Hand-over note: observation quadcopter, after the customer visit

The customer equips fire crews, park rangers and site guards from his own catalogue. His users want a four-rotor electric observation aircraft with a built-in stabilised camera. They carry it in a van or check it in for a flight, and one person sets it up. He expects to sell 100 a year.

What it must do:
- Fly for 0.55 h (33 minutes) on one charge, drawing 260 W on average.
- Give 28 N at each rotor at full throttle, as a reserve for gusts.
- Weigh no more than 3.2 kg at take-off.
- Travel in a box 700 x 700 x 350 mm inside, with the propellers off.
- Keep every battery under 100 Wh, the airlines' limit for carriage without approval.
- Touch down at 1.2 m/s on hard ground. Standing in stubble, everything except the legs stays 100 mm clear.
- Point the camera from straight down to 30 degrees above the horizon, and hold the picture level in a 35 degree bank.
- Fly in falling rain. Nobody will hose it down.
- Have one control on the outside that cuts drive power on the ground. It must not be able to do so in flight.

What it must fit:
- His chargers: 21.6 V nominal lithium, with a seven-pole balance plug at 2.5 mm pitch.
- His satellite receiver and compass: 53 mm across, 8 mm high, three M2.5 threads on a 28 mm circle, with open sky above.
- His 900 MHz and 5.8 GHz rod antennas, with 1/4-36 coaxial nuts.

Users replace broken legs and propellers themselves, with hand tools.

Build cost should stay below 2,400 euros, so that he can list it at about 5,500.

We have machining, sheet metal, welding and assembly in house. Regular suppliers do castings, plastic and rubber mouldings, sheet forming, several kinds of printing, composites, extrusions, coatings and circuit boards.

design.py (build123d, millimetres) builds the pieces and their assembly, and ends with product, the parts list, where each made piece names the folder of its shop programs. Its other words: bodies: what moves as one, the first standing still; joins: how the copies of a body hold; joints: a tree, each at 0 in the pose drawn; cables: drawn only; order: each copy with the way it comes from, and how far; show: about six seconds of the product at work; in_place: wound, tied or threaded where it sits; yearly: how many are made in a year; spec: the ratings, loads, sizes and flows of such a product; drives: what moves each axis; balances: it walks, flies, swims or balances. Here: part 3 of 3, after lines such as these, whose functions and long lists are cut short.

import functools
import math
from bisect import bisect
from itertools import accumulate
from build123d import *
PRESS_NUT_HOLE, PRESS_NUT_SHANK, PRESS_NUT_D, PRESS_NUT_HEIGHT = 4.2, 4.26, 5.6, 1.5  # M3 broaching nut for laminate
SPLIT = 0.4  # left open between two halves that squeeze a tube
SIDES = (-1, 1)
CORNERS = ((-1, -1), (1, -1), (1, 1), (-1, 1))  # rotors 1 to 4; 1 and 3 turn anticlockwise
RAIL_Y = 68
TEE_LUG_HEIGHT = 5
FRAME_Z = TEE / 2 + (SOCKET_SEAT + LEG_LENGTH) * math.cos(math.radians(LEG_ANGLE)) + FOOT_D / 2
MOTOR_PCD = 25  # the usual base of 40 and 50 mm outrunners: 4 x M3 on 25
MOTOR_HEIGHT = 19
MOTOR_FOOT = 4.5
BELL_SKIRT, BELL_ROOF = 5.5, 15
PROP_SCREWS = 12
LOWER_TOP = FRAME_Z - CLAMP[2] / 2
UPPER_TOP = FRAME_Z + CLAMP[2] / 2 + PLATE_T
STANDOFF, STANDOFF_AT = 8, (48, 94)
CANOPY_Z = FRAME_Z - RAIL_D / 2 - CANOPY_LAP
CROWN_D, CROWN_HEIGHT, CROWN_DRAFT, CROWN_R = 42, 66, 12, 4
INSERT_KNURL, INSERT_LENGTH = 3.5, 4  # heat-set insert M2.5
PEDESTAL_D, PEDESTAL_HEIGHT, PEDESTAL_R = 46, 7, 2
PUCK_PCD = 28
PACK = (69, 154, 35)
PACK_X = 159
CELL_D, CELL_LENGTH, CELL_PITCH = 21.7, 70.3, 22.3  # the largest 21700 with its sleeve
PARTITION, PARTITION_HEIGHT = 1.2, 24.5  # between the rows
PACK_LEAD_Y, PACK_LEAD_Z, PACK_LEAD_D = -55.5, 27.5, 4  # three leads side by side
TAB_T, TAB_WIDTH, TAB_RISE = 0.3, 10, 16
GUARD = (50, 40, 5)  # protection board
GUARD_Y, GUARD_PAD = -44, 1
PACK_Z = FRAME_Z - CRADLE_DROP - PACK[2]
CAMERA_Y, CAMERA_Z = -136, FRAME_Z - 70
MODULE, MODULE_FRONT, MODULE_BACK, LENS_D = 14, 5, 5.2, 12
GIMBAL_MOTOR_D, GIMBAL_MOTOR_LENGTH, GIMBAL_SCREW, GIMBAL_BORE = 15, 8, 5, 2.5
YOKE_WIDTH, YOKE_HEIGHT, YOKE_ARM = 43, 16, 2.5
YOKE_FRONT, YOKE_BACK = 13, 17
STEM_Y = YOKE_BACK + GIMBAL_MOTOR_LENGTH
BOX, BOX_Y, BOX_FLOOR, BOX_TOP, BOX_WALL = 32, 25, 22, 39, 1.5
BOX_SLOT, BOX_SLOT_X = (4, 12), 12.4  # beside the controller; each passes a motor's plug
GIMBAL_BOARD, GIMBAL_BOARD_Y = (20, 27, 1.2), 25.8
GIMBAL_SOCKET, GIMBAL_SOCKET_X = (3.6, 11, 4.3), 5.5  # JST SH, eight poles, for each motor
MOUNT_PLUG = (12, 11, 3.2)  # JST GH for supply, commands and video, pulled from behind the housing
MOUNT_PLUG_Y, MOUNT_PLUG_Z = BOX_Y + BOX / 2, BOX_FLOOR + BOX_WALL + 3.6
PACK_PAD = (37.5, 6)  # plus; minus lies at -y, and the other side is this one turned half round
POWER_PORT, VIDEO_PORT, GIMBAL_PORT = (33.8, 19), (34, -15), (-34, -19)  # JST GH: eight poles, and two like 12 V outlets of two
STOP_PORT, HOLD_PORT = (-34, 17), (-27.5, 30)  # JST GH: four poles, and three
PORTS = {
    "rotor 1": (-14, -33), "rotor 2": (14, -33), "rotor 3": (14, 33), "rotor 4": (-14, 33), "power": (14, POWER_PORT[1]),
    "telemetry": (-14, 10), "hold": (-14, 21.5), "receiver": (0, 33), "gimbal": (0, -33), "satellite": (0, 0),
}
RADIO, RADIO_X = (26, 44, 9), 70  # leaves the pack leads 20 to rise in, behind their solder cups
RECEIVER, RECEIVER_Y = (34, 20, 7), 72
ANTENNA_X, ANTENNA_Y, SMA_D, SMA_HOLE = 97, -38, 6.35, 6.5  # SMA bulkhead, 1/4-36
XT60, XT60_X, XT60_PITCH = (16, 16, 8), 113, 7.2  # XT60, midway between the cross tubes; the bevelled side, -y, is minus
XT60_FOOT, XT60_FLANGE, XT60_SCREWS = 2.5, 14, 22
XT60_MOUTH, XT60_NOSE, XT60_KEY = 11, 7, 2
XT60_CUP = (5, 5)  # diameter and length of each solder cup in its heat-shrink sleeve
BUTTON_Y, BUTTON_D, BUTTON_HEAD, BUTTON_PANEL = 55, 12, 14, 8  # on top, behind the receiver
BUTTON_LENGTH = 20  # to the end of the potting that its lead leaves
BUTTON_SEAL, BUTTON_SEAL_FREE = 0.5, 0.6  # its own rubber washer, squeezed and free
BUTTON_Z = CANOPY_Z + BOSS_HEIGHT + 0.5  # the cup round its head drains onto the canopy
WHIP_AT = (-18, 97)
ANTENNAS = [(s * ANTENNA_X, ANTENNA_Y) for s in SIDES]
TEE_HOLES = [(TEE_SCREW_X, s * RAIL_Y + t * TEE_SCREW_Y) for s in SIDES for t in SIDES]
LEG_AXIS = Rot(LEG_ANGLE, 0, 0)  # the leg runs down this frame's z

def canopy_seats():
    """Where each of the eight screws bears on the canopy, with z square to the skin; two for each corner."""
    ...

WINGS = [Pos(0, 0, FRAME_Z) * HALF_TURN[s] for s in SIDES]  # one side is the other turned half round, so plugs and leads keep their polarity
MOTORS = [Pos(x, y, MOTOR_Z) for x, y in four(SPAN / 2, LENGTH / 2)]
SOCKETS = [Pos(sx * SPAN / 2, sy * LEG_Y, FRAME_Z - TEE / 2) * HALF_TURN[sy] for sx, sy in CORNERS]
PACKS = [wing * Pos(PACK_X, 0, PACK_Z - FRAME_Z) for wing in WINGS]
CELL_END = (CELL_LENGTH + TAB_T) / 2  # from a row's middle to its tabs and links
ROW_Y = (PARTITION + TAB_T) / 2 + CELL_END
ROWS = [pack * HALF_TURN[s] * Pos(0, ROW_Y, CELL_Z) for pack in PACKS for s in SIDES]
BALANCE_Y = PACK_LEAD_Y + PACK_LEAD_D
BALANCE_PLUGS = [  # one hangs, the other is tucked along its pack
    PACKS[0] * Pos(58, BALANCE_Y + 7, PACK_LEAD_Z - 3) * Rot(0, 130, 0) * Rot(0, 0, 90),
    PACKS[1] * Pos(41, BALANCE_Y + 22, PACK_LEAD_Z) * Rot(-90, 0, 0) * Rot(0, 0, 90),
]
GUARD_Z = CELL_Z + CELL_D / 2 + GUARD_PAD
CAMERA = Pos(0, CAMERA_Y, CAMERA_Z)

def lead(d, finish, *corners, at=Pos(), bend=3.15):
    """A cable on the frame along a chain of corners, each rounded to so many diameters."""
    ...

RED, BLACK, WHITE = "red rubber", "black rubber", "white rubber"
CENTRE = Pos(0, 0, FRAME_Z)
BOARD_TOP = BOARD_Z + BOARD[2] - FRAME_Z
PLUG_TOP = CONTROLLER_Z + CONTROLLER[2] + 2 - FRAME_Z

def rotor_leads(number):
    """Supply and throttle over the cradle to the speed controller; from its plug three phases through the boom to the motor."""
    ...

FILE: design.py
def pack_leads(side):
    """Inside a pack, from it to its plug, and from the socket to the board; plus lies at +y of its wing, on the plug's square side."""
    number = SIDES.index(side)
    wing, at, level = WINGS[number], PACKS[number], GUARD_Z + 2.5
    inner, outer, near, far = PARTITION / 2, ROW_Y + CELL_END - TAB_T / 2, GUARD_Y + GUARD[1] / 2, GUARD_Y - GUARD[1] / 2
    cables = [
        lead(PACK_LEAD_D, BLACK, (-CELL_PITCH, inner, level), (-CELL_PITCH, near, level), at=at),
        lead(PACK_LEAD_D, RED, (-CELL_PITCH, -outer, level), (-CELL_PITCH, far, level), at=at),
        lead(PACK_LEAD_D, WHITE, (CELL_PITCH, outer, level), (CELL_PITCH, -inner, level), at=at),  # joins the two rows
        *[lead(1, WHITE, (x * CELL_PITCH, y, level), (x * CELL_PITCH, near, level), at=at) for x, y in ((-0.5, -inner - TAB_T), (0.5, inner), (1, -inner - TAB_T))],
        lead(1, WHITE, (CELL_PITCH / 2, -outer, level), (CELL_PITCH / 2, far, level), at=at),
        lead(1, WHITE, (-CELL_PITCH / 2, outer, level), (-CELL_PITCH / 2, 40, level), (0, 20, level), (0, near, level), at=at),
    ]
    low, pin, high = PACK_Z + PACK_LEAD_Z - FRAME_Z, LOWER_TOP + XT60_FOOT + XT60[2] / 2 - FRAME_Z, BOARD_TOP + 3.15 * PACK_LEAD_D
    mouth, reach = XT60_X + XT60_MOUTH, 250 if side < 0 else 208  # one pack's slack hangs in a loop
    cup = mouth - XT60[0] - XT60_CUP[1]
    for k, finish in ((1, RED), (-1, BLACK)):
        y, leaves, turn, pad_y = k * XT60_PITCH / 2, PACK_LEAD_Y + PACK_LEAD_D * (k - 1) / 2, reach + 2.2 * (1 + k), k * PACK_PAD[1]
        back = [(turn, -36 + 2.2 * k, pin - k), (200, -36 + 2.2 * k, pin)] if side < 0 else [(turn, -32 + 4 * k, pin - k)]
        outside = [(PACK_X + GUARD[0] / 2, leaves, low), (turn, leaves, low - k / 2), *back, (mouth + XT60[0] + 24, y, pin), (mouth + XT60[0], y, pin)]
        inside = [(cup, y, pin), (cup - 5, y, pin), (cup - 19, y, high), (PACK_PAD[0], pad_y, high), (PACK_PAD[0], pad_y, BOARD_TOP)]
        cables += [lead(PACK_LEAD_D, BLACK, *outside, at=wing), lead(PACK_LEAD_D, finish, *inside, at=wing)]
    plug = at.inverse() * BALANCE_PLUGS[number]
    way = [(PACK[0] / 2 + 4, BALANCE_Y, PACK_LEAD_Z), (plug * Pos(0, 0, -6)).position] if side < 0 else [(plug * Pos(0, 0, -22)).position]
    return [*cables, lead(2.4, BLACK, (GUARD[0] / 2, BALANCE_Y, PACK_LEAD_Z), *way, plug.position, at=at)]

def signal_leads():
    def plugged(d, name, rise, *rest):
        return lead(d, BLACK, (*PORTS[name], PLUG_TOP), (*PORTS[name], PLUG_TOP + rise), *rest, at=CENTRE)

    def to_mount(x):
        y, z = CAMERA_Y + MOUNT_PLUG_Y + MOUNT_PLUG[1] / 2, CAMERA_Z + MOUNT_PLUG_Z - FRAME_Z
        return (x, y + 9.5, 18), (x, y + 9.5, z), (x, y, z)

    wall, receiver, potting = RADIO_X - RADIO[0] / 2, UPPER_TOP + RECEIVER[2] / 2 - FRAME_Z, BUTTON_Z + BUTTON_SEAL - BUTTON_LENGTH - FRAME_Z
    telemetry, video = PORTS["telemetry"][1], VIDEO_PORT[1]
    slack = [(x, y, PLUG_TOP + z) for x, y, z in ((8, -18, 8), (8, -56, 9), (-8, -56, 9), (-8, -18, 12), (0, 0, 12))]  # lets the canopy lift 100 to be unplugged
    return [
        plugged(2.4, "power", 8, (*POWER_PORT, PLUG_TOP + 8), (*POWER_PORT, BOARD_TOP)),
        plugged(2, "telemetry", 7, (-32, telemetry, PLUG_TOP + 7), (-32, telemetry, 24), (-48, 14, 8), (-48, 14, -5), (-wall, 14, -5)),
        plugged(1.6, "hold", 6, (-24, PORTS["hold"][1], PLUG_TOP + 6), (*HOLD_PORT, PLUG_TOP + 6), (*HOLD_PORT, BOARD_TOP)),
        plugged(1.6, "receiver", 6, (0, 44.5, PLUG_TOP + 6), (0, 44.5, receiver), (0, RECEIVER_Y - RECEIVER[1] / 2, receiver)),
        plugged(1.6, "gimbal", 6, (0, -52, PLUG_TOP + 6), (0, -64, 18), *to_mount(0)),
        plugged(2, "satellite", 8, *slack, (0, 0, CANOPY_Z + CROWN_HEIGHT + PEDESTAL_HEIGHT - FRAME_Z)),
        lead(2, BLACK, (0, BUTTON_Y, potting), (0, BUTTON_Y, 24), (0, 68, 24), (-32, 68, 24), (*STOP_PORT, 24), (*STOP_PORT, BOARD_TOP), at=CENTRE),
        lead(2, RED, (*GIMBAL_PORT, BOARD_TOP), (*GIMBAL_PORT, 18), (-30, -58, 18), (-3, -68, 18), *to_mount(-3), at=CENTRE),
        lead(2, RED, (*VIDEO_PORT, BOARD_TOP), (*VIDEO_PORT, 8), (48, video, 8), (48, video, -5), (wall, video, -5), at=CENTRE),
        lead(1.6, "yellow rubber", (wall, -19, -5), (48, -19, -5), (48, -19, 18), (33, -36, 18), (30, -58, 18), (3, -68, 18), *to_mount(3), at=CENTRE),
        lead(1.2, BLACK, (-12, RECEIVER_Y + RECEIVER[1] / 2, receiver), (*WHIP_AT, receiver), (*WHIP_AT, -55), at=CENTRE),
        *[lead(1.2, BLACK, (x * 0.8, -RADIO[1] / 2, -5), (x * 0.8, -27, -5), (x * 0.9, -32, 1), (x, y, 1), (x, y, -6), at=CENTRE) for x, y in ANTENNAS],
    ]


def gimbal_leads():
    """Each motor has a phase lead of three cores and a sensor lead of four, in one plug; the camera has a lead of five."""
    def point(body, x, y, z, way):
        return [body, (x, CAMERA_Y + y, CAMERA_Z + z), way]

    def into_housing(side, y, socket_y, end):
        bend = (BOX_SLOT_X - GIMBAL_SOCKET_X) / 2
        return [
            point("frame", side * BOX_SLOT_X, y, BOX_FLOOR - 1, (0, 0, 1)), point("frame", side * BOX_SLOT_X, y, plug + 1, (0, 0, 1)),
            point("frame", side * (BOX_SLOT_X - bend), (y + socket_y) / 2, plug + 1 + bend, (-side, 0, 0)),
            point("frame", side * GIMBAL_SOCKET_X, socket_y, plug + 1, (0, 0, -1)), point("frame", side * GIMBAL_SOCKET_X, socket_y, end, (0, 0, -1)),
        ]

    def free_loop(k):
        """Passes close behind the roll axis, where its length hardly changes."""
        return point("frame", 7, 42 + 1.3 * k, 4, (0, 0, 1))

    board, rim, arm = BOX_FLOOR + BOX_WALL + GIMBAL_BOARD[2], GIMBAL_MOTOR_D / 2, YOKE_WIDTH / 2
    plug, runs = board + GIMBAL_SOCKET[2] + 1, []
    for k, (d, along) in enumerate(((1, 0.8), (0.8, 2.1))):
        y, x = STEM_Y - along, arm - YOKE_ARM - along
        roll = [point("frame", 0, y, rim, (0, 0, 1)), point("frame", 0, y, 13, (0, 0, 1)), point("frame", -4, y, 17, (-1, 0, 0)), point("frame", 4 - BOX_SLOT_X, y, 17, (-1, 0, 0))]
        tilt = [point("yoke", x, 0, -rim, (0, 0, -1)), point("yoke", x, 3.5, -rim - 3.5, (0, 1, 0)), point("yoke", x, YOKE_BACK, -rim - 3.5, (0, 1, 0)), free_loop(k + 1)]
        runs += [(d, [*roll, *into_housing(-1, y, y, plug)]), (d, [*tilt, *into_housing(1, BOX_Y + 2 * k, BOX_Y + 2 * k, plug)])]
    camera = [point("camera", MODULE / 2, 0, 0, (1, 0, 0)), point("yoke", arm - 0.5, 0, 0, (1, 0, 0)), point("yoke", arm + 2.7, 3.2, 0, (0, 1, 0)), free_loop(0)]
    runs.append((1, [*camera, *into_housing(1, BOX_Y - 4.5, BOX_Y - 9.5, board + 3.5)]))  # its flex tail, 1.8 wide, threads through the hollow shaft
    return [{"d": d, "finish": BLACK, "through": through} for d, through in runs]


def made(name, material, finish, **more):
    return {name: {"folder": name.lower().replace(" ", "_"), "material": material, "finish": finish, **more}}


def bought(what, material, finish, grams, **more):
    return {"bought": what, "material": material, "finish": finish, "grams": grams, **more}


def tapped(d, pitch, places, start, end, male=False):
    return [{"male": male, "d": d, "pitch": pitch, "from": [x, y, start], "to": [x, y, end]} for x, y in places]


def each(name, *numbers):
    return [f"{name}-{n}" for n in numbers]


def first(count, name):
    return each(name, *range(1, count + 1))


def block(name, size, number):
    """The copies that belong to one of several like groups."""
    return each(name, *range(size * (number - 1) + 1, size * number + 1))


def put(copies, way=(0, 0, 1), travel=40):
    return {"put": [copies] if isinstance(copies, str) else copies, "from": tuple(way), "travel": travel}


def group(name, way, travel, *steps):
    return [{"group": name, "steps": list(steps)}, put(f"@{name}", way, travel)]


def axis_of(place):
    return Plane(place).z_dir


def cell_row(number):
    """Three cells are stuck together with their barriers, ringed, welded at both ends, and lowered into the case."""
    at, cells = Plane(ROWS[number - 1]), block("Cell", 3, number)
    rings, tabs, links = block("Cell ring", 3, number), block("Cell tab", 2, number), block("Cell link", 2, number)
    return group(
        f"row {number}", (0, 0, 1), 45,
        {"put": cells[:1]},
        *[put(copy, at.x_dir, 20) for pair in zip(block("Cell barrier", 2, number), cells[1:]) for copy in pair],
        put(rings[::2], at.y_dir, 10),
        put(rings[1], -at.y_dir, 10),
        put([tabs[1], links[0]], at.y_dir, 10),
        put([tabs[0], links[1]], -at.y_dir, 10),
    )


BELOW, RIGHT, LEFT, FORE, AFT = (0, 0, -1), (1, 0, 0), (-1, 0, 0), (0, -1, 0), (0, 1, 0)
BOOM_CORNERS = {1: (1, 4), 2: (2, 3)}  # the front and the rear rotor of each boom
ALUMINIUM, ANODISED, NYLON, CARBON = "aluminium 6061-T6", "black anodised", "black plastic", "#17191b plastic"
HARD_ALUMINIUM = "aluminium 7075-T6"
BLACK_STEEL = {"finish": "blackened steel"}
BRIGHT_STEEL = {"finish": "stainless steel", "material": "stainless steel A2"}
MOTOR = "brushless outrunner motor 4806, 320 KV, bell balanced to 0.5 g mm, 25.2 V 22 A, shaft 4"
GIMBAL_MOTOR = "brushless gimbal motor 15 x 8, hollow shaft, coated windings and Hall angle sensors, 12 V 0.3 A"
SEALED_BEARING = "ball bearing 683-2RS, 3 x 7 x 3, stainless steel with rubber seals"
FLIGHT_CONTROLLER = "flight controller with damped inertial sensors, barometer, log card and JST GH lead set, 5 V 2 W"
CAMERA_MODULE = "camera module 14 x 14 with lens and motion sensor, 5 V 0.8 W"
XT60_PAIR = "XT60 plug and flanged socket, 30 A, 60 A peak"
XT30_PAIR = "XT30 plug and board socket, 15 A, 30 A peak"
SPEED_CONTROLLER = "three-phase speed controller, sealed in its sleeve to IP65, with current limit and MR30 plug, 25.2 V 35 A"
GIMBAL_CONTROLLER = "two-axis gimbal controller with angle sensor inputs, 5 V camera output and plugs, 12 V 0.8 A"
ARMING_BUTTON = "panel push button 12 mm, latching, normally closed, flush, with red LED ring, sealing washer and potted lead, IP67, 36 V 2 A"
CABLE_TIE = bought("cable tie 2.5 x 100, nylon, 80 N", "PA6", NYLON, 0.2, flexible=True)
PRESS_NUT = bought("knurled broaching nut M3 for laminate, hole 4.2", "steel", "zinc steel", 0.3, threads=tapped(3, 0.5, [(0, 0)], PRESS_NUT_HEIGHT, -PRESS_NUT_HEIGHT))
GIMBAL_TAPS = [(s * GIMBAL_SCREW, 0) for s in SIDES]
ROTOR_NAMES = [f"rotor {n}" for n in (1, 2, 3, 4)]

product = {
    "name": "H-frame surveillance quadcopter",
    "yearly": 100,
    "balances": True,
    "pieces": {
        **made("Lower plate", "phenolic laminate", CARBON),
        **made("Upper plate", "phenolic laminate", CARBON),
        **made("Controller tray", "phenolic laminate", CARBON),
        **made("Gimbal plate", "phenolic laminate", CARBON),
        **made("Boom", ALUMINIUM, ANODISED),
        **made("Cross tube", HARD_ALUMINIUM, ANODISED),
        **made("Leg", HARD_ALUMINIUM, ANODISED),
        **made("Tube clamp", ALUMINIUM, ANODISED),
        **made("Tee base", ALUMINIUM, ANODISED),
        **made("Tee cap", ALUMINIUM, ANODISED, threads=tapped(3, 0.5, TEE_HOLES, SPLIT / 2, TEE_LUG_HEIGHT)),
        **made("Boom sleeve", ALUMINIUM, "aluminium"),
        **made("Socket sleeve", ALUMINIUM, "aluminium"),
        **made("Motor mount", ALUMINIUM, ANODISED),
        **made("Clamp plate", ALUMINIUM, ANODISED),
        **made("Propeller washer", ALUMINIUM, ANODISED),
        **made("Canopy", "ASA", CARBON),
        **made("Belly cover", "ASA", CARBON),
        **made("Pedestal", "acetal (POM)", NYLON),
        **made("Leg socket", "PA12", NYLON),
        **made("Boom plug", "PA12", NYLON),
        **made("Left bracket", "PA12", NYLON),
        **made("Right bracket", "PA12", NYLON),
        **made("Button post", "PA12", NYLON),
        **made("Cradle", "PA12", NYLON),
        **made("Pack case", "PA12", NYLON),
        **made("Pack lid", "PA12", NYLON),
        **made("Gimbal housing", "PA12", NYLON),
        **made("Drop pin", "PA12", NYLON),
        **made("Yoke", "PA12", NYLON),
        **made("Camera shell", "PA12", NYLON),
        **made("Camera cap", "PA12", NYLON),
        **made("Cell tab", "copper", "copper"),
        **made("Cell link", "copper", "copper"),
        **made("Cell barrier", "card", "card"),
        **made("End pad", "foam", "grey foam"),
        **made("Guard pad", "foam", "grey foam"),
        **made("Damping pad", "foam", "grey foam"),
        **made("Camera pad", "foam", "grey foam"),
        **made("Drop pad", "foam", "grey foam"),
        **made("Collar seal", "foam", "black foam"),
        **made("Wing seal", "foam", "black foam"),
        **made("Distribution board", "FR4", "green"),
        "Motor base": bought(MOTOR, "aluminium 7075", ANODISED, 16, threads=tapped(3, 0.5, [(p.position.X, p.position.Y) for p in PolarLocations(MOTOR_PCD / 2, 4)], 0, MOTOR_FOOT)),
        "Motor stator": bought(MOTOR, "copper on silicon steel", "copper", 50),
        "Motor bearing": bought(MOTOR, "bearing steel", "steel", 1),
        "Motor bell": bought(MOTOR, "aluminium and steel", ANODISED, 34, threads=tapped(3, 0.5, [(s * PROP_SCREWS / 2, 0) for s in SIDES], MOTOR_HEIGHT, BELL_ROOF)),
        "Motor clip": bought(MOTOR, "spring steel", "blackened steel", 0.1),
        "Propeller CCW": bought("carbon propeller 18 x 6.1, balanced to 0.5 g mm, anticlockwise", "carbon-epoxy", CARBON, 30),
        "Propeller CW": bought("carbon propeller 18 x 6.1, balanced to 0.5 g mm, clockwise", "carbon-epoxy", CARBON, 30),
        "Speed controller": bought(SPEED_CONTROLLER, "circuit board", NYLON, 7),
        "Phase plug": bought(SPEED_CONTROLLER, "PA6", NYLON, 1.5),
        "Rotor socket": bought(XT30_PAIR, "PA6 and brass", "yellow plastic", 1.2),
        "Rotor plug": bought(XT30_PAIR, "PA6 and brass", "yellow plastic", 1),
        "Flight controller": bought(FLIGHT_CONTROLLER, "ABS", "dark grey plastic", 33),
        "Signal plug": bought(FLIGHT_CONTROLLER, "PA6", "white plastic", 0.2),
        "Satellite receiver": bought("satellite receiver with compass, 53 mm puck with three brass M2.5 bushes, 5 V 0.5 W", "ABS", NYLON, 24, threads=tapped(2.5, 0.45, [(p.position.X, p.position.Y) for p in PolarLocations(PUCK_PCD / 2, 3, 90)], 0, 6)),
        "Control receiver": bought("control receiver 2.4 GHz, 5 V 0.3 W", "ABS", NYLON, 6),
        "Telemetry radio": bought("telemetry radio 900 MHz, 5 V 1 W", "aluminium", "dark grey paint", 15),
        "Video transmitter": bought("video transmitter 5.8 GHz, 12 V 3 W", "aluminium", "red paint", 15),
        "Antenna socket": bought("SMA bulkhead socket with pigtail", "brass", "gold", 2.5, threads=tapped(SMA_D, 0.706, [(0, 0)], 0, -9, male=True)),
        "Antenna nut": bought("SMA panel nut 1/4-36", "brass", "gold", 0.4, threads=tapped(SMA_D, 0.706, [(0, 0)], 0, 2)),
        "Telemetry antenna": bought("rod antenna 900 MHz, SMA", "TPU", NYLON, 8, threads=tapped(SMA_D, 0.706, [(0, 0)], 0, -4.6)),
        "Video antenna": bought("rod antenna 5.8 GHz, SMA", "TPU", NYLON, 4, threads=tapped(SMA_D, 0.706, [(0, 0)], 0, -4.6)),
        "Arming button": bought(ARMING_BUTTON, "stainless steel 304", "blackened steel", 6.5, threads=tapped(BUTTON_D, 0.75, [(0, 0)], 0, -12, male=True)),
        "Button seal": bought(ARMING_BUTTON, "silicone", "black rubber", 0.03),
        "Button nut": bought("panel nut M12 x 0.75", "brass", "nickel", 1.1, threads=tapped(BUTTON_D, 0.75, [(0, 0)], 0, 3)),
        "Cell": bought("lithium-ion cell 21700, 3.6 V 4.2 Ah, 45 A", "steel", "green plastic", 66),
        "Cell ring": bought("self-adhesive fish-paper insulating ring for 21700 plus poles", "fish paper", "green paint", 0.1),
        "Balance plug": bought("JST XH plug, 7 poles, on its balance lead", "PA6", "grey plastic", 0.5),
        "Protection board": bought("6S protection and balancing board, coated, with thermistor, cut-off for charging only and 100 A short-circuit fuse, 25.2 V 60 A", "circuit board", "green", 10),
        "Strap": bought("hook-and-loop pack strap 20 x 500", "fabric", "black fabric", 6, flexible=True),
        "Pack socket": bought(XT60_PAIR, "PA6", NYLON, 4),
        "Pack plug": bought(XT60_PAIR, "PA6", NYLON, 4),
        "Gimbal stator": bought(GIMBAL_MOTOR, "aluminium and copper", ANODISED, 3.5, threads=tapped(1.6, 0.35, GIMBAL_TAPS, 0, 2.9)),
        "Gimbal rotor": bought(GIMBAL_MOTOR, "aluminium and steel", ANODISED, 2.5, threads=tapped(1.6, 0.35, GIMBAL_TAPS, GIMBAL_MOTOR_LENGTH, GIMBAL_MOTOR_LENGTH - 2.4)),
        "Gimbal controller": bought(GIMBAL_CONTROLLER, "circuit board", "green", 3),
        "Gimbal plug": bought(GIMBAL_CONTROLLER, "PA6", "white plastic", 0.1),
        "Mount plug": bought(GIMBAL_CONTROLLER, "PA6", NYLON, 0.3),
        "Camera module": bought(CAMERA_MODULE, "ABS", NYLON, 4),
        "Camera lens": bought(CAMERA_MODULE, "glass", "clear", 0.2),
        "Bellows": bought("rubber bellows isolator for 6 mm holes, three folds, 30 Shore A, 0.1 N/mm, for 10 to 15 g", "silicone", "black rubber", 0.8, flexible=True),
        "Boom grommet": bought("rubber grommet for a 10 mm hole, 10 x 7, 1 mm panel", "rubber", "black rubber", 0.5, flexible=True),
        "Lead tie": CABLE_TIE,
        "Controller tie": CABLE_TIE,
        "Loom tie": CABLE_TIE,
        "Plate nut": PRESS_NUT,
        "Board nut": PRESS_NUT,
        "Foot": bought("rubber end cap for 10 mm tube", "rubber", "black rubber", 0.8),
        "Standoff": bought("hexagon standoff M3 x 8, female-female, 5.5 across flats, aluminium", "aluminium", "aluminium", 0.45, threads=[t for end in (0, STANDOFF) for t in tapped(3, 0.5, [(0, 0)], end, STANDOFF / 2)]),
        "Board spacer": bought("round spacer M3 x 3, bore 3.2, outside 6, nylon", "PA6", "white plastic", 0.1),
        "Pivot outer ring": bought(SEALED_BEARING, "stainless steel", "steel", 0.35),
        "Pivot inner ring": bought(SEALED_BEARING, "stainless steel", "steel", 0.15),
        "Pivot pin": {"bought": "ISO2338 3x10"},
        "Tee pin": {"bought": "ISO2338 2.5x5"},
        "Canopy insert": bought("knurled brass heat-set insert M2.5 x 4 for a 3.2 hole", "brass", "brass", 0.12, threads=tapped(2.5, 0.45, [(0, 0)], 0, -INSERT_LENGTH)),
        "Belly washer": {"bought": "NYLON M3"},
        "Socket washer": bought("large or penny washer ISO7093 M3, 9 x 0.8, zinc steel", "steel", "blackened steel", 0.35),
        "Leg washer": {"bought": "ISO7089 M3", **BLACK_STEEL},
        "Clamp bolt": {"bought": "ISO4762 M3x30", **BRIGHT_STEEL},
        "Leg bolt": {"bought": "ISO4762 M3x30", **BLACK_STEEL},
        "Motor bolt": {"bought": "ISO4762 M3x25", **BLACK_STEEL},
        "Socket screw": {"bought": "ISO7380 M3x35", **BLACK_STEEL},
        "Board screw": {"bought": "ISO4762 M3x8", **BRIGHT_STEEL},
        "Tee screw": {"bought": "ISO4762 M3x10", **BLACK_STEEL},
        "Motor screw": {"bought": "ISO4762 M3x10", **BLACK_STEEL},
        "Puck screw": {"bought": "ISO4762 M2.5x12", **BRIGHT_STEEL},
        "Pack socket screw": {"bought": "ISO4762 M2.5x8", **BRIGHT_STEEL},
        "Stem screw": {"bought": "ISO4762 M1.6x6", **BLACK_STEEL},
        "Arm screw": {"bought": "ISO4762 M1.6x5", **BLACK_STEEL},
        "Rotor screw": {"bought": "ISO4762 M1.6x4", **BLACK_STEEL},
        "Propeller screw": {"bought": "ISO7380 M3x10", **BRIGHT_STEEL},
        "Bracket screw": {"bought": "ISO7380 M3x8", **BRIGHT_STEEL},
        "Post screw": {"bought": "ISO7380 M3x8", **BRIGHT_STEEL},
        "Tray screw": {"bought": "ISO7380 M3x6", **BRIGHT_STEEL},
        "Standoff screw": {"bought": "ISO7380 M3x6", **BRIGHT_STEEL},
        "Belly screw": {"bought": "ISO7380 M3x5", **BRIGHT_STEEL},
        "Canopy screw": {"bought": "ISO7380 M2.5x5", **BRIGHT_STEEL},
        "Cradle screw": {"bought": "TAPPING 2.9x13", **BRIGHT_STEEL},
        "Lid screw": {"bought": "TAPPING 2.2x8", **BLACK_STEEL},
        "Housing screw": {"bought": "TAPPING 2.2x8", **BLACK_STEEL},
        "Drop pin screw": {"bought": "TAPPING 2.2x8", **BLACK_STEEL},
        "Cap screw": {"bought": "TAPPING 1.7x6", **BLACK_STEEL},
        "Clamp nut": {"bought": "ISO10511 M3"},
        "Leg nut": {"bought": "ISO10511 M3", **BLACK_STEEL},
        "Socket nut": {"bought": "ISO10511 M3", **BLACK_STEEL},
        "Pack socket nut": {"bought": "ISO10511 M2.5"},
    },
    "bodies": {
        "frame": ["Lower plate-1"],
        **{
            f"rotor {n}": [f"Motor bell-{n}", f"Motor clip-{n}", f"Propeller {'CCW' if n % 2 else 'CW'}-{(n + 1) // 2}", f"Propeller washer-{n}", *block("Propeller screw", 2, n)]
            for n in (1, 2, 3, 4)
        },
        "yoke": ["Yoke-1", "Gimbal rotor-1", "Gimbal stator-2", "Pivot outer ring-1", *first(2, "Rotor screw"), *first(2, "Arm screw")],
        "camera": ["Camera shell-1", "Camera cap-1", "Camera pad-1", "Camera module-1", "Camera lens-1", "Gimbal rotor-2", "Pivot inner ring-1", "Pivot pin-1", *each("Rotor screw", 3, 4), *first(2, "Cap screw")],
    },
    # Canopy, puck and belly screws, which pass ASA, go in dry and lock by a nylon patch on their thread
    # Every other screw in a metal thread without a lock nut is set with medium thread-locker
    "joins": [
        *[[f"{half}-{n}", tube, "clamp"] for half in ("Tee base", "Tee cap") for n in (1, 2) for tube in first(2, "Cross tube")],
        *[[f"Tube clamp-{n}", f"Cross tube-{(n - 1) % 4 // 2 + 1}", "clamp"] for n in range(1, 9)],
        *[[cradle, tube, "clamp"] for cradle in first(2, "Cradle") for tube in first(2, "Cross tube")],
        *[[pin, f"Tee base-{n}", "press"] for n in (1, 2) for pin in block("Tee pin", 2, n)],
        *[[nut, f"Upper plate-{n}", "press"] for n in (1, 2) for nut in block("Plate nut", 6, n)],
        *[[nut, "Lower plate-1", "press"] for nut in first(4, "Board nut")],
        # Each leg is bedded in epoxy and pinned by its two bolts; it is changed with its socket
        *[[f"Leg socket-{n}", f"Leg-{n}", "glue"] for n in (1, 2, 3, 4)],
        *[[tie, part, "tie"] for n, (_, sy) in enumerate(CORNERS, 1) for tie in block("Controller tie", 2, n) for part in (f"Speed controller-{n}", f"Cross tube-{SIDES.index(sy) + 1}")],
        *[[f"Loom tie-{n}", f"Cross tube-{SIDES.index(sy) + 1}", "tie"] for n, (_, sy) in enumerate(CORNERS, 1)],
        *[[socket, "Distribution board-1", "solder"] for socket in first(4, "Rotor socket")],
        *[[f"Foot-{n}", f"Leg-{n}", "press"] for n in (1, 2, 3, 4)],
        # The knurled inserts are melted in with a hot tip
        *[[insert, bracket, "press"] for n, bracket in enumerate(("Left bracket-1", "Right bracket-1", "Left bracket-2", "Right bracket-2"), 1) for insert in block("Canopy insert", 2, n)],
        # Pads, radios and the gimbal controller stick by double-sided tape, and peel off for a change
        *[[pad, part, "glue"] for pad in first(4, "Damping pad") for part in ("Controller tray-1", "Flight controller-1")],
        ["Control receiver-1", "Upper plate-2", "glue"],
        ["Telemetry radio-1", "Lower plate-1", "glue"],
        ["Video transmitter-1", "Lower plate-1", "glue"],
        ["Gimbal controller-1", "Gimbal housing-1", "glue"],
        ["Collar seal-1", "Button post-1", "glue"],
        *[[seal, "Canopy-1", "glue"] for seal in first(2, "Wing seal")],
        *[[f"Drop pad-{n}", f"Drop pin-{n}", "glue"] for n in (1, 2)],
        ["Camera lens-1", "Camera module-1", "glue"],
        ["Camera pad-1", "Camera module-1", "glue"],
        ["Pivot outer ring-1", "Yoke-1", "glue"],
        ["Pivot pin-1", "Camera shell-1", "glue"],
        ["Pivot pin-1", "Pivot inner ring-1", "press"],
        *[[cell, f"Pack case-{n}", "glue"] for n in (1, 2) for cell in block("Cell", 6, n)],
        *[[f"Cell ring-{n}", f"Cell-{n}", "glue"] for n in range(1, 13)],
        *[[f"Cell barrier-{2 * row + k}", f"Cell-{3 * row + cell}", "glue"] for row in range(4) for k in (1, 2) for cell in (k, k + 1)],
        # Each row is welded on the bench, where both its ends lie open.
        *[[f"Cell tab-{2 * row + tab}", f"Cell-{3 * row + cell}", "weld"] for row in range(4) for tab, cell in ((1, 1), (2, 3))],
        *[[f"Cell link-{2 * row + k}", f"Cell-{3 * row + cell}", "weld"] for row in range(4) for k in (1, 2) for cell in (k, k + 1)],
        *[[end_pad, f"Pack case-{n}", "glue"] for n in (1, 2) for end_pad in block("End pad", 2, n)],
        *[[f"Guard pad-{n}", part, "glue"] for n in (1, 2) for part in (f"Protection board-{n}", f"Cell-{6 * n - 4}")],
        # The tie grips the leads; neutral sealant beds it, fills the slot round the leads and runs round the lid's lip
        *[[f"Lead tie-{n}", f"Pack case-{n}", "glue"] for n in (1, 2)],
        # The strap is pulled tight and closed on itself by hook and loop
        *[[f"Strap-{n}", f"{part}-{n}", "tie"] for n in (1, 2) for part in ("Pack case", "Cradle")],
    ],
    "joints": [
        *[{"name": name, "type": "hinge", "on": "frame", "moves": name, "at": tuple(at.position), "axis": [0, 0, 1]} for name, at in zip(ROTOR_NAMES, MOTORS)],
        {"name": "camera roll", "type": "hinge", "on": "frame", "moves": "yoke", "at": tuple(CAMERA.position), "axis": [0, 1, 0], "range": [-45, 45]},
        {"name": "camera tilt", "type": "hinge", "on": "yoke", "moves": "camera", "at": tuple(CAMERA.position), "axis": [-1, 0, 0], "range": [-90, 45]},
    ],
    "drives": [
        *[{"joint": f"rotor {n}", "by": [f"Motor stator-{n}", f"Motor bell-{n}"], "rated": 0.3, "peak": 0.64, "speed": 30000, "brake": False} for n in (1, 2, 3, 4)],
        *[{"joint": joint, "by": [f"Gimbal stator-{n}", f"Gimbal rotor-{n}"], "rated": 0.006, "peak": 0.012, "speed": 90, "brake": False} for n, joint in ((1, "camera roll"), (2, "camera tilt"))],
    ],
    # Rails:
    #   21.6 V, 44 A peak a pack (6 A in hover): 45 A cells, a 60 A protection board that never cuts off in flight, 12 AWG leads and
    #     an XT60 pair to the distribution board. There each pack has its own switch, ideal diode, shunts with a zero-drift amplifier
    #     (good to 0.1 A) and voltage signal, so that neither charges the other, and the flight controller won't arm on a flat or missing one.
    #   21.6 V, 88 A peak: the board's bus. 22 A peak a rotor (5000 rpm, 0.64 N m, 28 N): XT30 pair, 16 AWG leads, 35 A speed
    #     controller, set to limit at 22 A and to coast without braking, MR30 pair, three 18 AWG phase leads, motor.
    #   5 V, 2 A: the board's first converter, by the power lead (with both packs' voltage and current signals) to the flight
    #     controller, which feeds satellite receiver, control receiver and telemetry radio, each by its own lead.
    #   12 V, 1.2 A: the board's second converter, by two outlets of one pin-out, to the video transmitter and to the gimbal controller,
    #     which drives each gimbal motor by its phase lead, reads its angle by its sensor lead, and feeds the camera and reads its motion
    #     sensor by a third.
    # A signal or low-power lead is drawn as one cable for all its cores, and without its JST GH plug at the board
    # The bullet connectors that part each motor from its phase leads pass the boom's grommet one by one, and are not drawn
    # Throttle: a lead from the flight controller to each speed controller. Video: camera, gimbal controller, transmitter.
    # Stop: released, the arming button closes a 9 mA loop that turns both packs' switches on. Latched in, unplugged or with a broken
    #   core, the loop is open and the packs are off, also with the rotors idling. The packs are plugged in with it latched, so nothing
    #   sparks. Its ring lamp runs from the bus, and is lit whenever that is live. From take-off to touch-down the flight controller
    #   locks the stop out through the hold lead, and by the same lead it reads the loop and warns if that opens. The pilot starts and
    #   stops the rotors from the transmitter, standing clear. Left idling on the ground for 10 s, they are stopped by the flight controller.
    #   There are no brakes.
    "cables": [
        *[cable for n in (1, 2, 3, 4) for cable in rotor_leads(n)],
        *[cable for side in SIDES for cable in pack_leads(side)],
        *signal_leads(),
        *gimbal_leads(),
    ],
    "order": [
        {"put": ["Lower plate-1"]},
        put(first(4, "Board nut"), BELOW),
        put(first(4, "Standoff screw")),
        put(first(4, "Standoff"), BELOW),
        put(first(4, "Bellows")),
        put(first(4, "Board spacer")),
        *group("board", (0, 0, 1), 40, {"put": ["Distribution board-1"]}, put(first(4, "Rotor socket"), travel=10)),
        put(first(4, "Board screw")),
        put(["Telemetry radio-1", "Video transmitter-1", *first(2, "Antenna socket"), *first(2, "Pack socket")]),
        put(first(4, "Pack socket screw")),
        put([*first(2, "Antenna nut"), *first(4, "Pack socket nut")], BELOW),
        put(first(4, "Tube clamp")),
        *group(
            "cross tubes", (0, 0, 1), 60,
            {"put": ["Cradle-1"]},
            put(first(2, "Cross tube"), RIGHT, 160),
            put("Cradle-2", RIGHT, 160),
            put(first(8, "Cradle screw")),
        ),
        put(block("Tube clamp", 4, 2)),
        *[step for n in (1, 2) for step in group(f"upper plate {n}", (0, 0, 1), 40, {"put": [f"Upper plate-{n}"]}, put(block("Plate nut", 6, n), BELOW, 10))],
        put(first(8, "Clamp bolt"), travel=60),
        put(first(8, "Clamp nut"), BELOW),
        *[
            step for n, bracket in enumerate(("Left bracket-1", "Right bracket-1", "Left bracket-2", "Right bracket-2"), 1)
            for step in group(f"bracket {n}", (0, 0, 1), 40, {"put": [bracket]}, *[put(f"Canopy insert-{k}", axis_of(canopy_seats()[k - 1]), 10) for k in (2 * n - 1, 2 * n)])
        ],
        put(first(8, "Bracket screw")),
        *[step for n in (1, 2) for step in group(f"tee {n}", BELOW, 40, {"put": [f"Tee base-{n}"]}, put(block("Tee pin", 2, n), travel=15))],
        *[
            step for n, ends in BOOM_CORNERS.items()
            for step in group(
                f"boom {n}", (0, 0, 1), 40, {"put": [f"Boom-{n}"]},
                put(block("Boom grommet", 2, n), RIGHT if n == 1 else LEFT, 15),
                *[put(f"Boom plug-{end}", way, 20) for end, way in zip(ends, (FORE, AFT))],
            )
        ],
        put(first(8, "Boom sleeve"), travel=20),
        put(first(2, "Tee cap")),
        put(first(8, "Tee screw"), BELOW),
        put(first(8, "Socket screw")),
        put(first(4, "Leg socket"), BELOW),
        put(first(8, "Socket sleeve"), BELOW, 15),
        put(first(8, "Socket washer"), BELOW, 15),
        put(first(8, "Socket nut"), BELOW, 15),
        *[step for n, at in enumerate(SOCKETS, 1) for step in (put(f"Leg-{n}", -axis_of(at * LEG_AXIS), 45), put(f"Foot-{n}", -axis_of(at * LEG_AXIS), 15))],
        put(each("Leg washer", 1, 2, 7, 8, 11, 12, 13, 14), LEFT, 15),
        put(each("Leg washer", 3, 4, 5, 6, 9, 10, 15, 16), RIGHT, 15),
        put(each("Leg bolt", 1, 2, 7, 8), LEFT),
        put(each("Leg bolt", 3, 4, 5, 6), RIGHT),
        put(each("Leg nut", 1, 2, 7, 8), RIGHT, 15),
        put(each("Leg nut", 3, 4, 5, 6), LEFT, 15),
        put(first(4, "Motor mount")),
        *[put([f"Motor base-{n}", f"Motor stator-{n}", *block("Motor bearing", 2, n), f"Motor bell-{n}", f"Motor clip-{n}"]) for n in (1, 2, 3, 4)],
        put(first(8, "Motor screw"), BELOW),
        put(block("Boom sleeve", 8, 2), BELOW, 20),
        put(first(4, "Clamp plate"), BELOW),
        put(first(8, "Motor bolt"), BELOW),
        *[put([f"Speed controller-{n}", f"Phase plug-{n}"], BELOW, 20) for n in (1, 2, 3, 4)],
        {"put": [*first(8, "Controller tie"), *first(4, "Loom tie")], "in_place": "tied"},
        *[{"put": [f"Rotor plug-{n}"], "path": [[8 * sx, 0, 0], [0, 0, 40]]} for n, (sx, _) in enumerate(CORNERS, 1)],
        put("Controller tray-1"),
        put([*first(2, "Tray screw"), "Control receiver-1"]),
        *group("button", (0, 0, 1), 40, {"put": ["Button post-1"]}, put("Collar seal-1"), put(["Arming button-1", "Button seal-1"]), put("Button nut-1", BELOW)),
        put(first(2, "Post screw")),
        put(first(4, "Damping pad")),
        put(["Flight controller-1", *first(len(PORTS), "Signal plug")]),
        *group(
            "camera mount", BELOW, 40,
            {"put": ["Yoke-1"]},
            put(["Gimbal stator-1", "Gimbal rotor-1"], AFT, 15),
            put(first(2, "Rotor screw"), FORE, 30),
            *group(
                "camera", FORE, 40,
                {"put": ["Camera shell-1"]},
                put(["Gimbal stator-2", "Gimbal rotor-2"], RIGHT, 15),
                put(each("Rotor screw", 3, 4), LEFT, 30),
                put(["Camera module-1", "Camera lens-1"], AFT, 30),
                put("Camera pad-1", AFT, 10),
                put("Camera cap-1", AFT, 10),
                put(first(2, "Cap screw"), AFT, 15),
            ),
            put(first(2, "Arm screw"), RIGHT, 15),
            # The pin is pressed in on the bench, with the inner ring on an anvil; bearing and pin then slide into their bonded seats as one
            *group("pivot", LEFT, 20, {"put": ["Pivot outer ring-1", "Pivot inner ring-1"]}, put("Pivot pin-1", RIGHT, 10)),
            put("Gimbal housing-1", AFT, 40),
            put(first(2, "Stem screw"), AFT, 15),
            put(["Gimbal controller-1", *first(2, "Gimbal plug")], travel=20),
            put("Gimbal plate-1", travel=20),
            put(first(4, "Housing screw"), travel=20),
        ),
        *[step for n in (1, 2) for step in group(f"drop pin {n}", (0, 0, 1), 40, {"put": [f"Drop pin-{n}"]}, put(f"Drop pad-{n}", BELOW, 30))],
        put(first(2, "Drop pin screw"), BELOW, 15),
        put("Mount plug-1", AFT, 15),
        put("Belly cover-1", BELOW, 80),
        put(first(4, "Belly washer"), BELOW),
        put(first(4, "Belly screw"), BELOW),
        put(["Telemetry antenna-1", "Video antenna-1"], BELOW),
        *group("canopy", (0, 0, 1), 80, {"put": ["Canopy-1"]}, put(first(2, "Wing seal"), BELOW), put("Pedestal-1"), put("Satellite receiver-1"), put(first(3, "Puck screw"), BELOW, 80)),
        *[put(f"Canopy screw-{n}", axis_of(seat), 15) for n, seat in enumerate(canopy_seats(), 1)],
        *[
            step for n in (0, 1)
            for step in group(
                f"pack {n + 1}", BELOW, 50,
                {"put": [f"Pack case-{n + 1}"]},
                put(block("End pad", 2, n + 1)),
                *[step for row in (2 * n + 1, 2 * n + 2) for step in cell_row(row)],
                put(f"Guard pad-{n + 1}"),
                put(f"Protection board-{n + 1}"),
                {"put": [f"Lead tie-{n + 1}"], "in_place": "tied"},
                put(f"Pack lid-{n + 1}"),
                put(block("Lid screw", 4, n + 1)),
            )
        ],
        {"put": first(2, "Strap"), "in_place": "threaded"},
        put(first(2, "Balance plug"), BELOW),
        put([*first(2, "Propeller CCW"), *first(2, "Propeller CW")]),
        put(first(4, "Propeller washer")),
        put(first(8, "Propeller screw")),
        *[{"put": [f"Pack plug-{n}"], "path": [[12 * side, 0, 0], [0, 0, 80]]} for n, side in enumerate(SIDES, 1)],
    ],
    "show": [
        {"move": {**{name: 720 * (-1) ** k for k, name in enumerate(ROTOR_NAMES)}}, "seconds": 1.2},
        *[
            {"move": {**{name: turns * 360 * (-1) ** k for k, name in enumerate(ROTOR_NAMES)}, "camera tilt": tilt, "camera roll": roll}, "seconds": 1.2, "steady": True}
            for turns, tilt, roll in ((6, -90, 0), (10, -40, 30), (14, -20, -30), (18, 0, 0))
        ],
    ],
    "spec": {
        "grams": 2500,
        "volts": 21.6,
        "watts": 260,
        "run_hours": 0.55,
        "loads": [
            {"on": "Motor mount-1", "newtons": 28, "way": [0, 0, 1]},  # full thrust at 22 A, alike at all four rotors
            {"on": "Cross tube-1", "newtons": 220, "way": [0, 0, -1], "at": [0, -RAIL_Y, FRAME_Z]},  # touching down at 1.2 m/s, alike on both tubes
        ],
    },
}
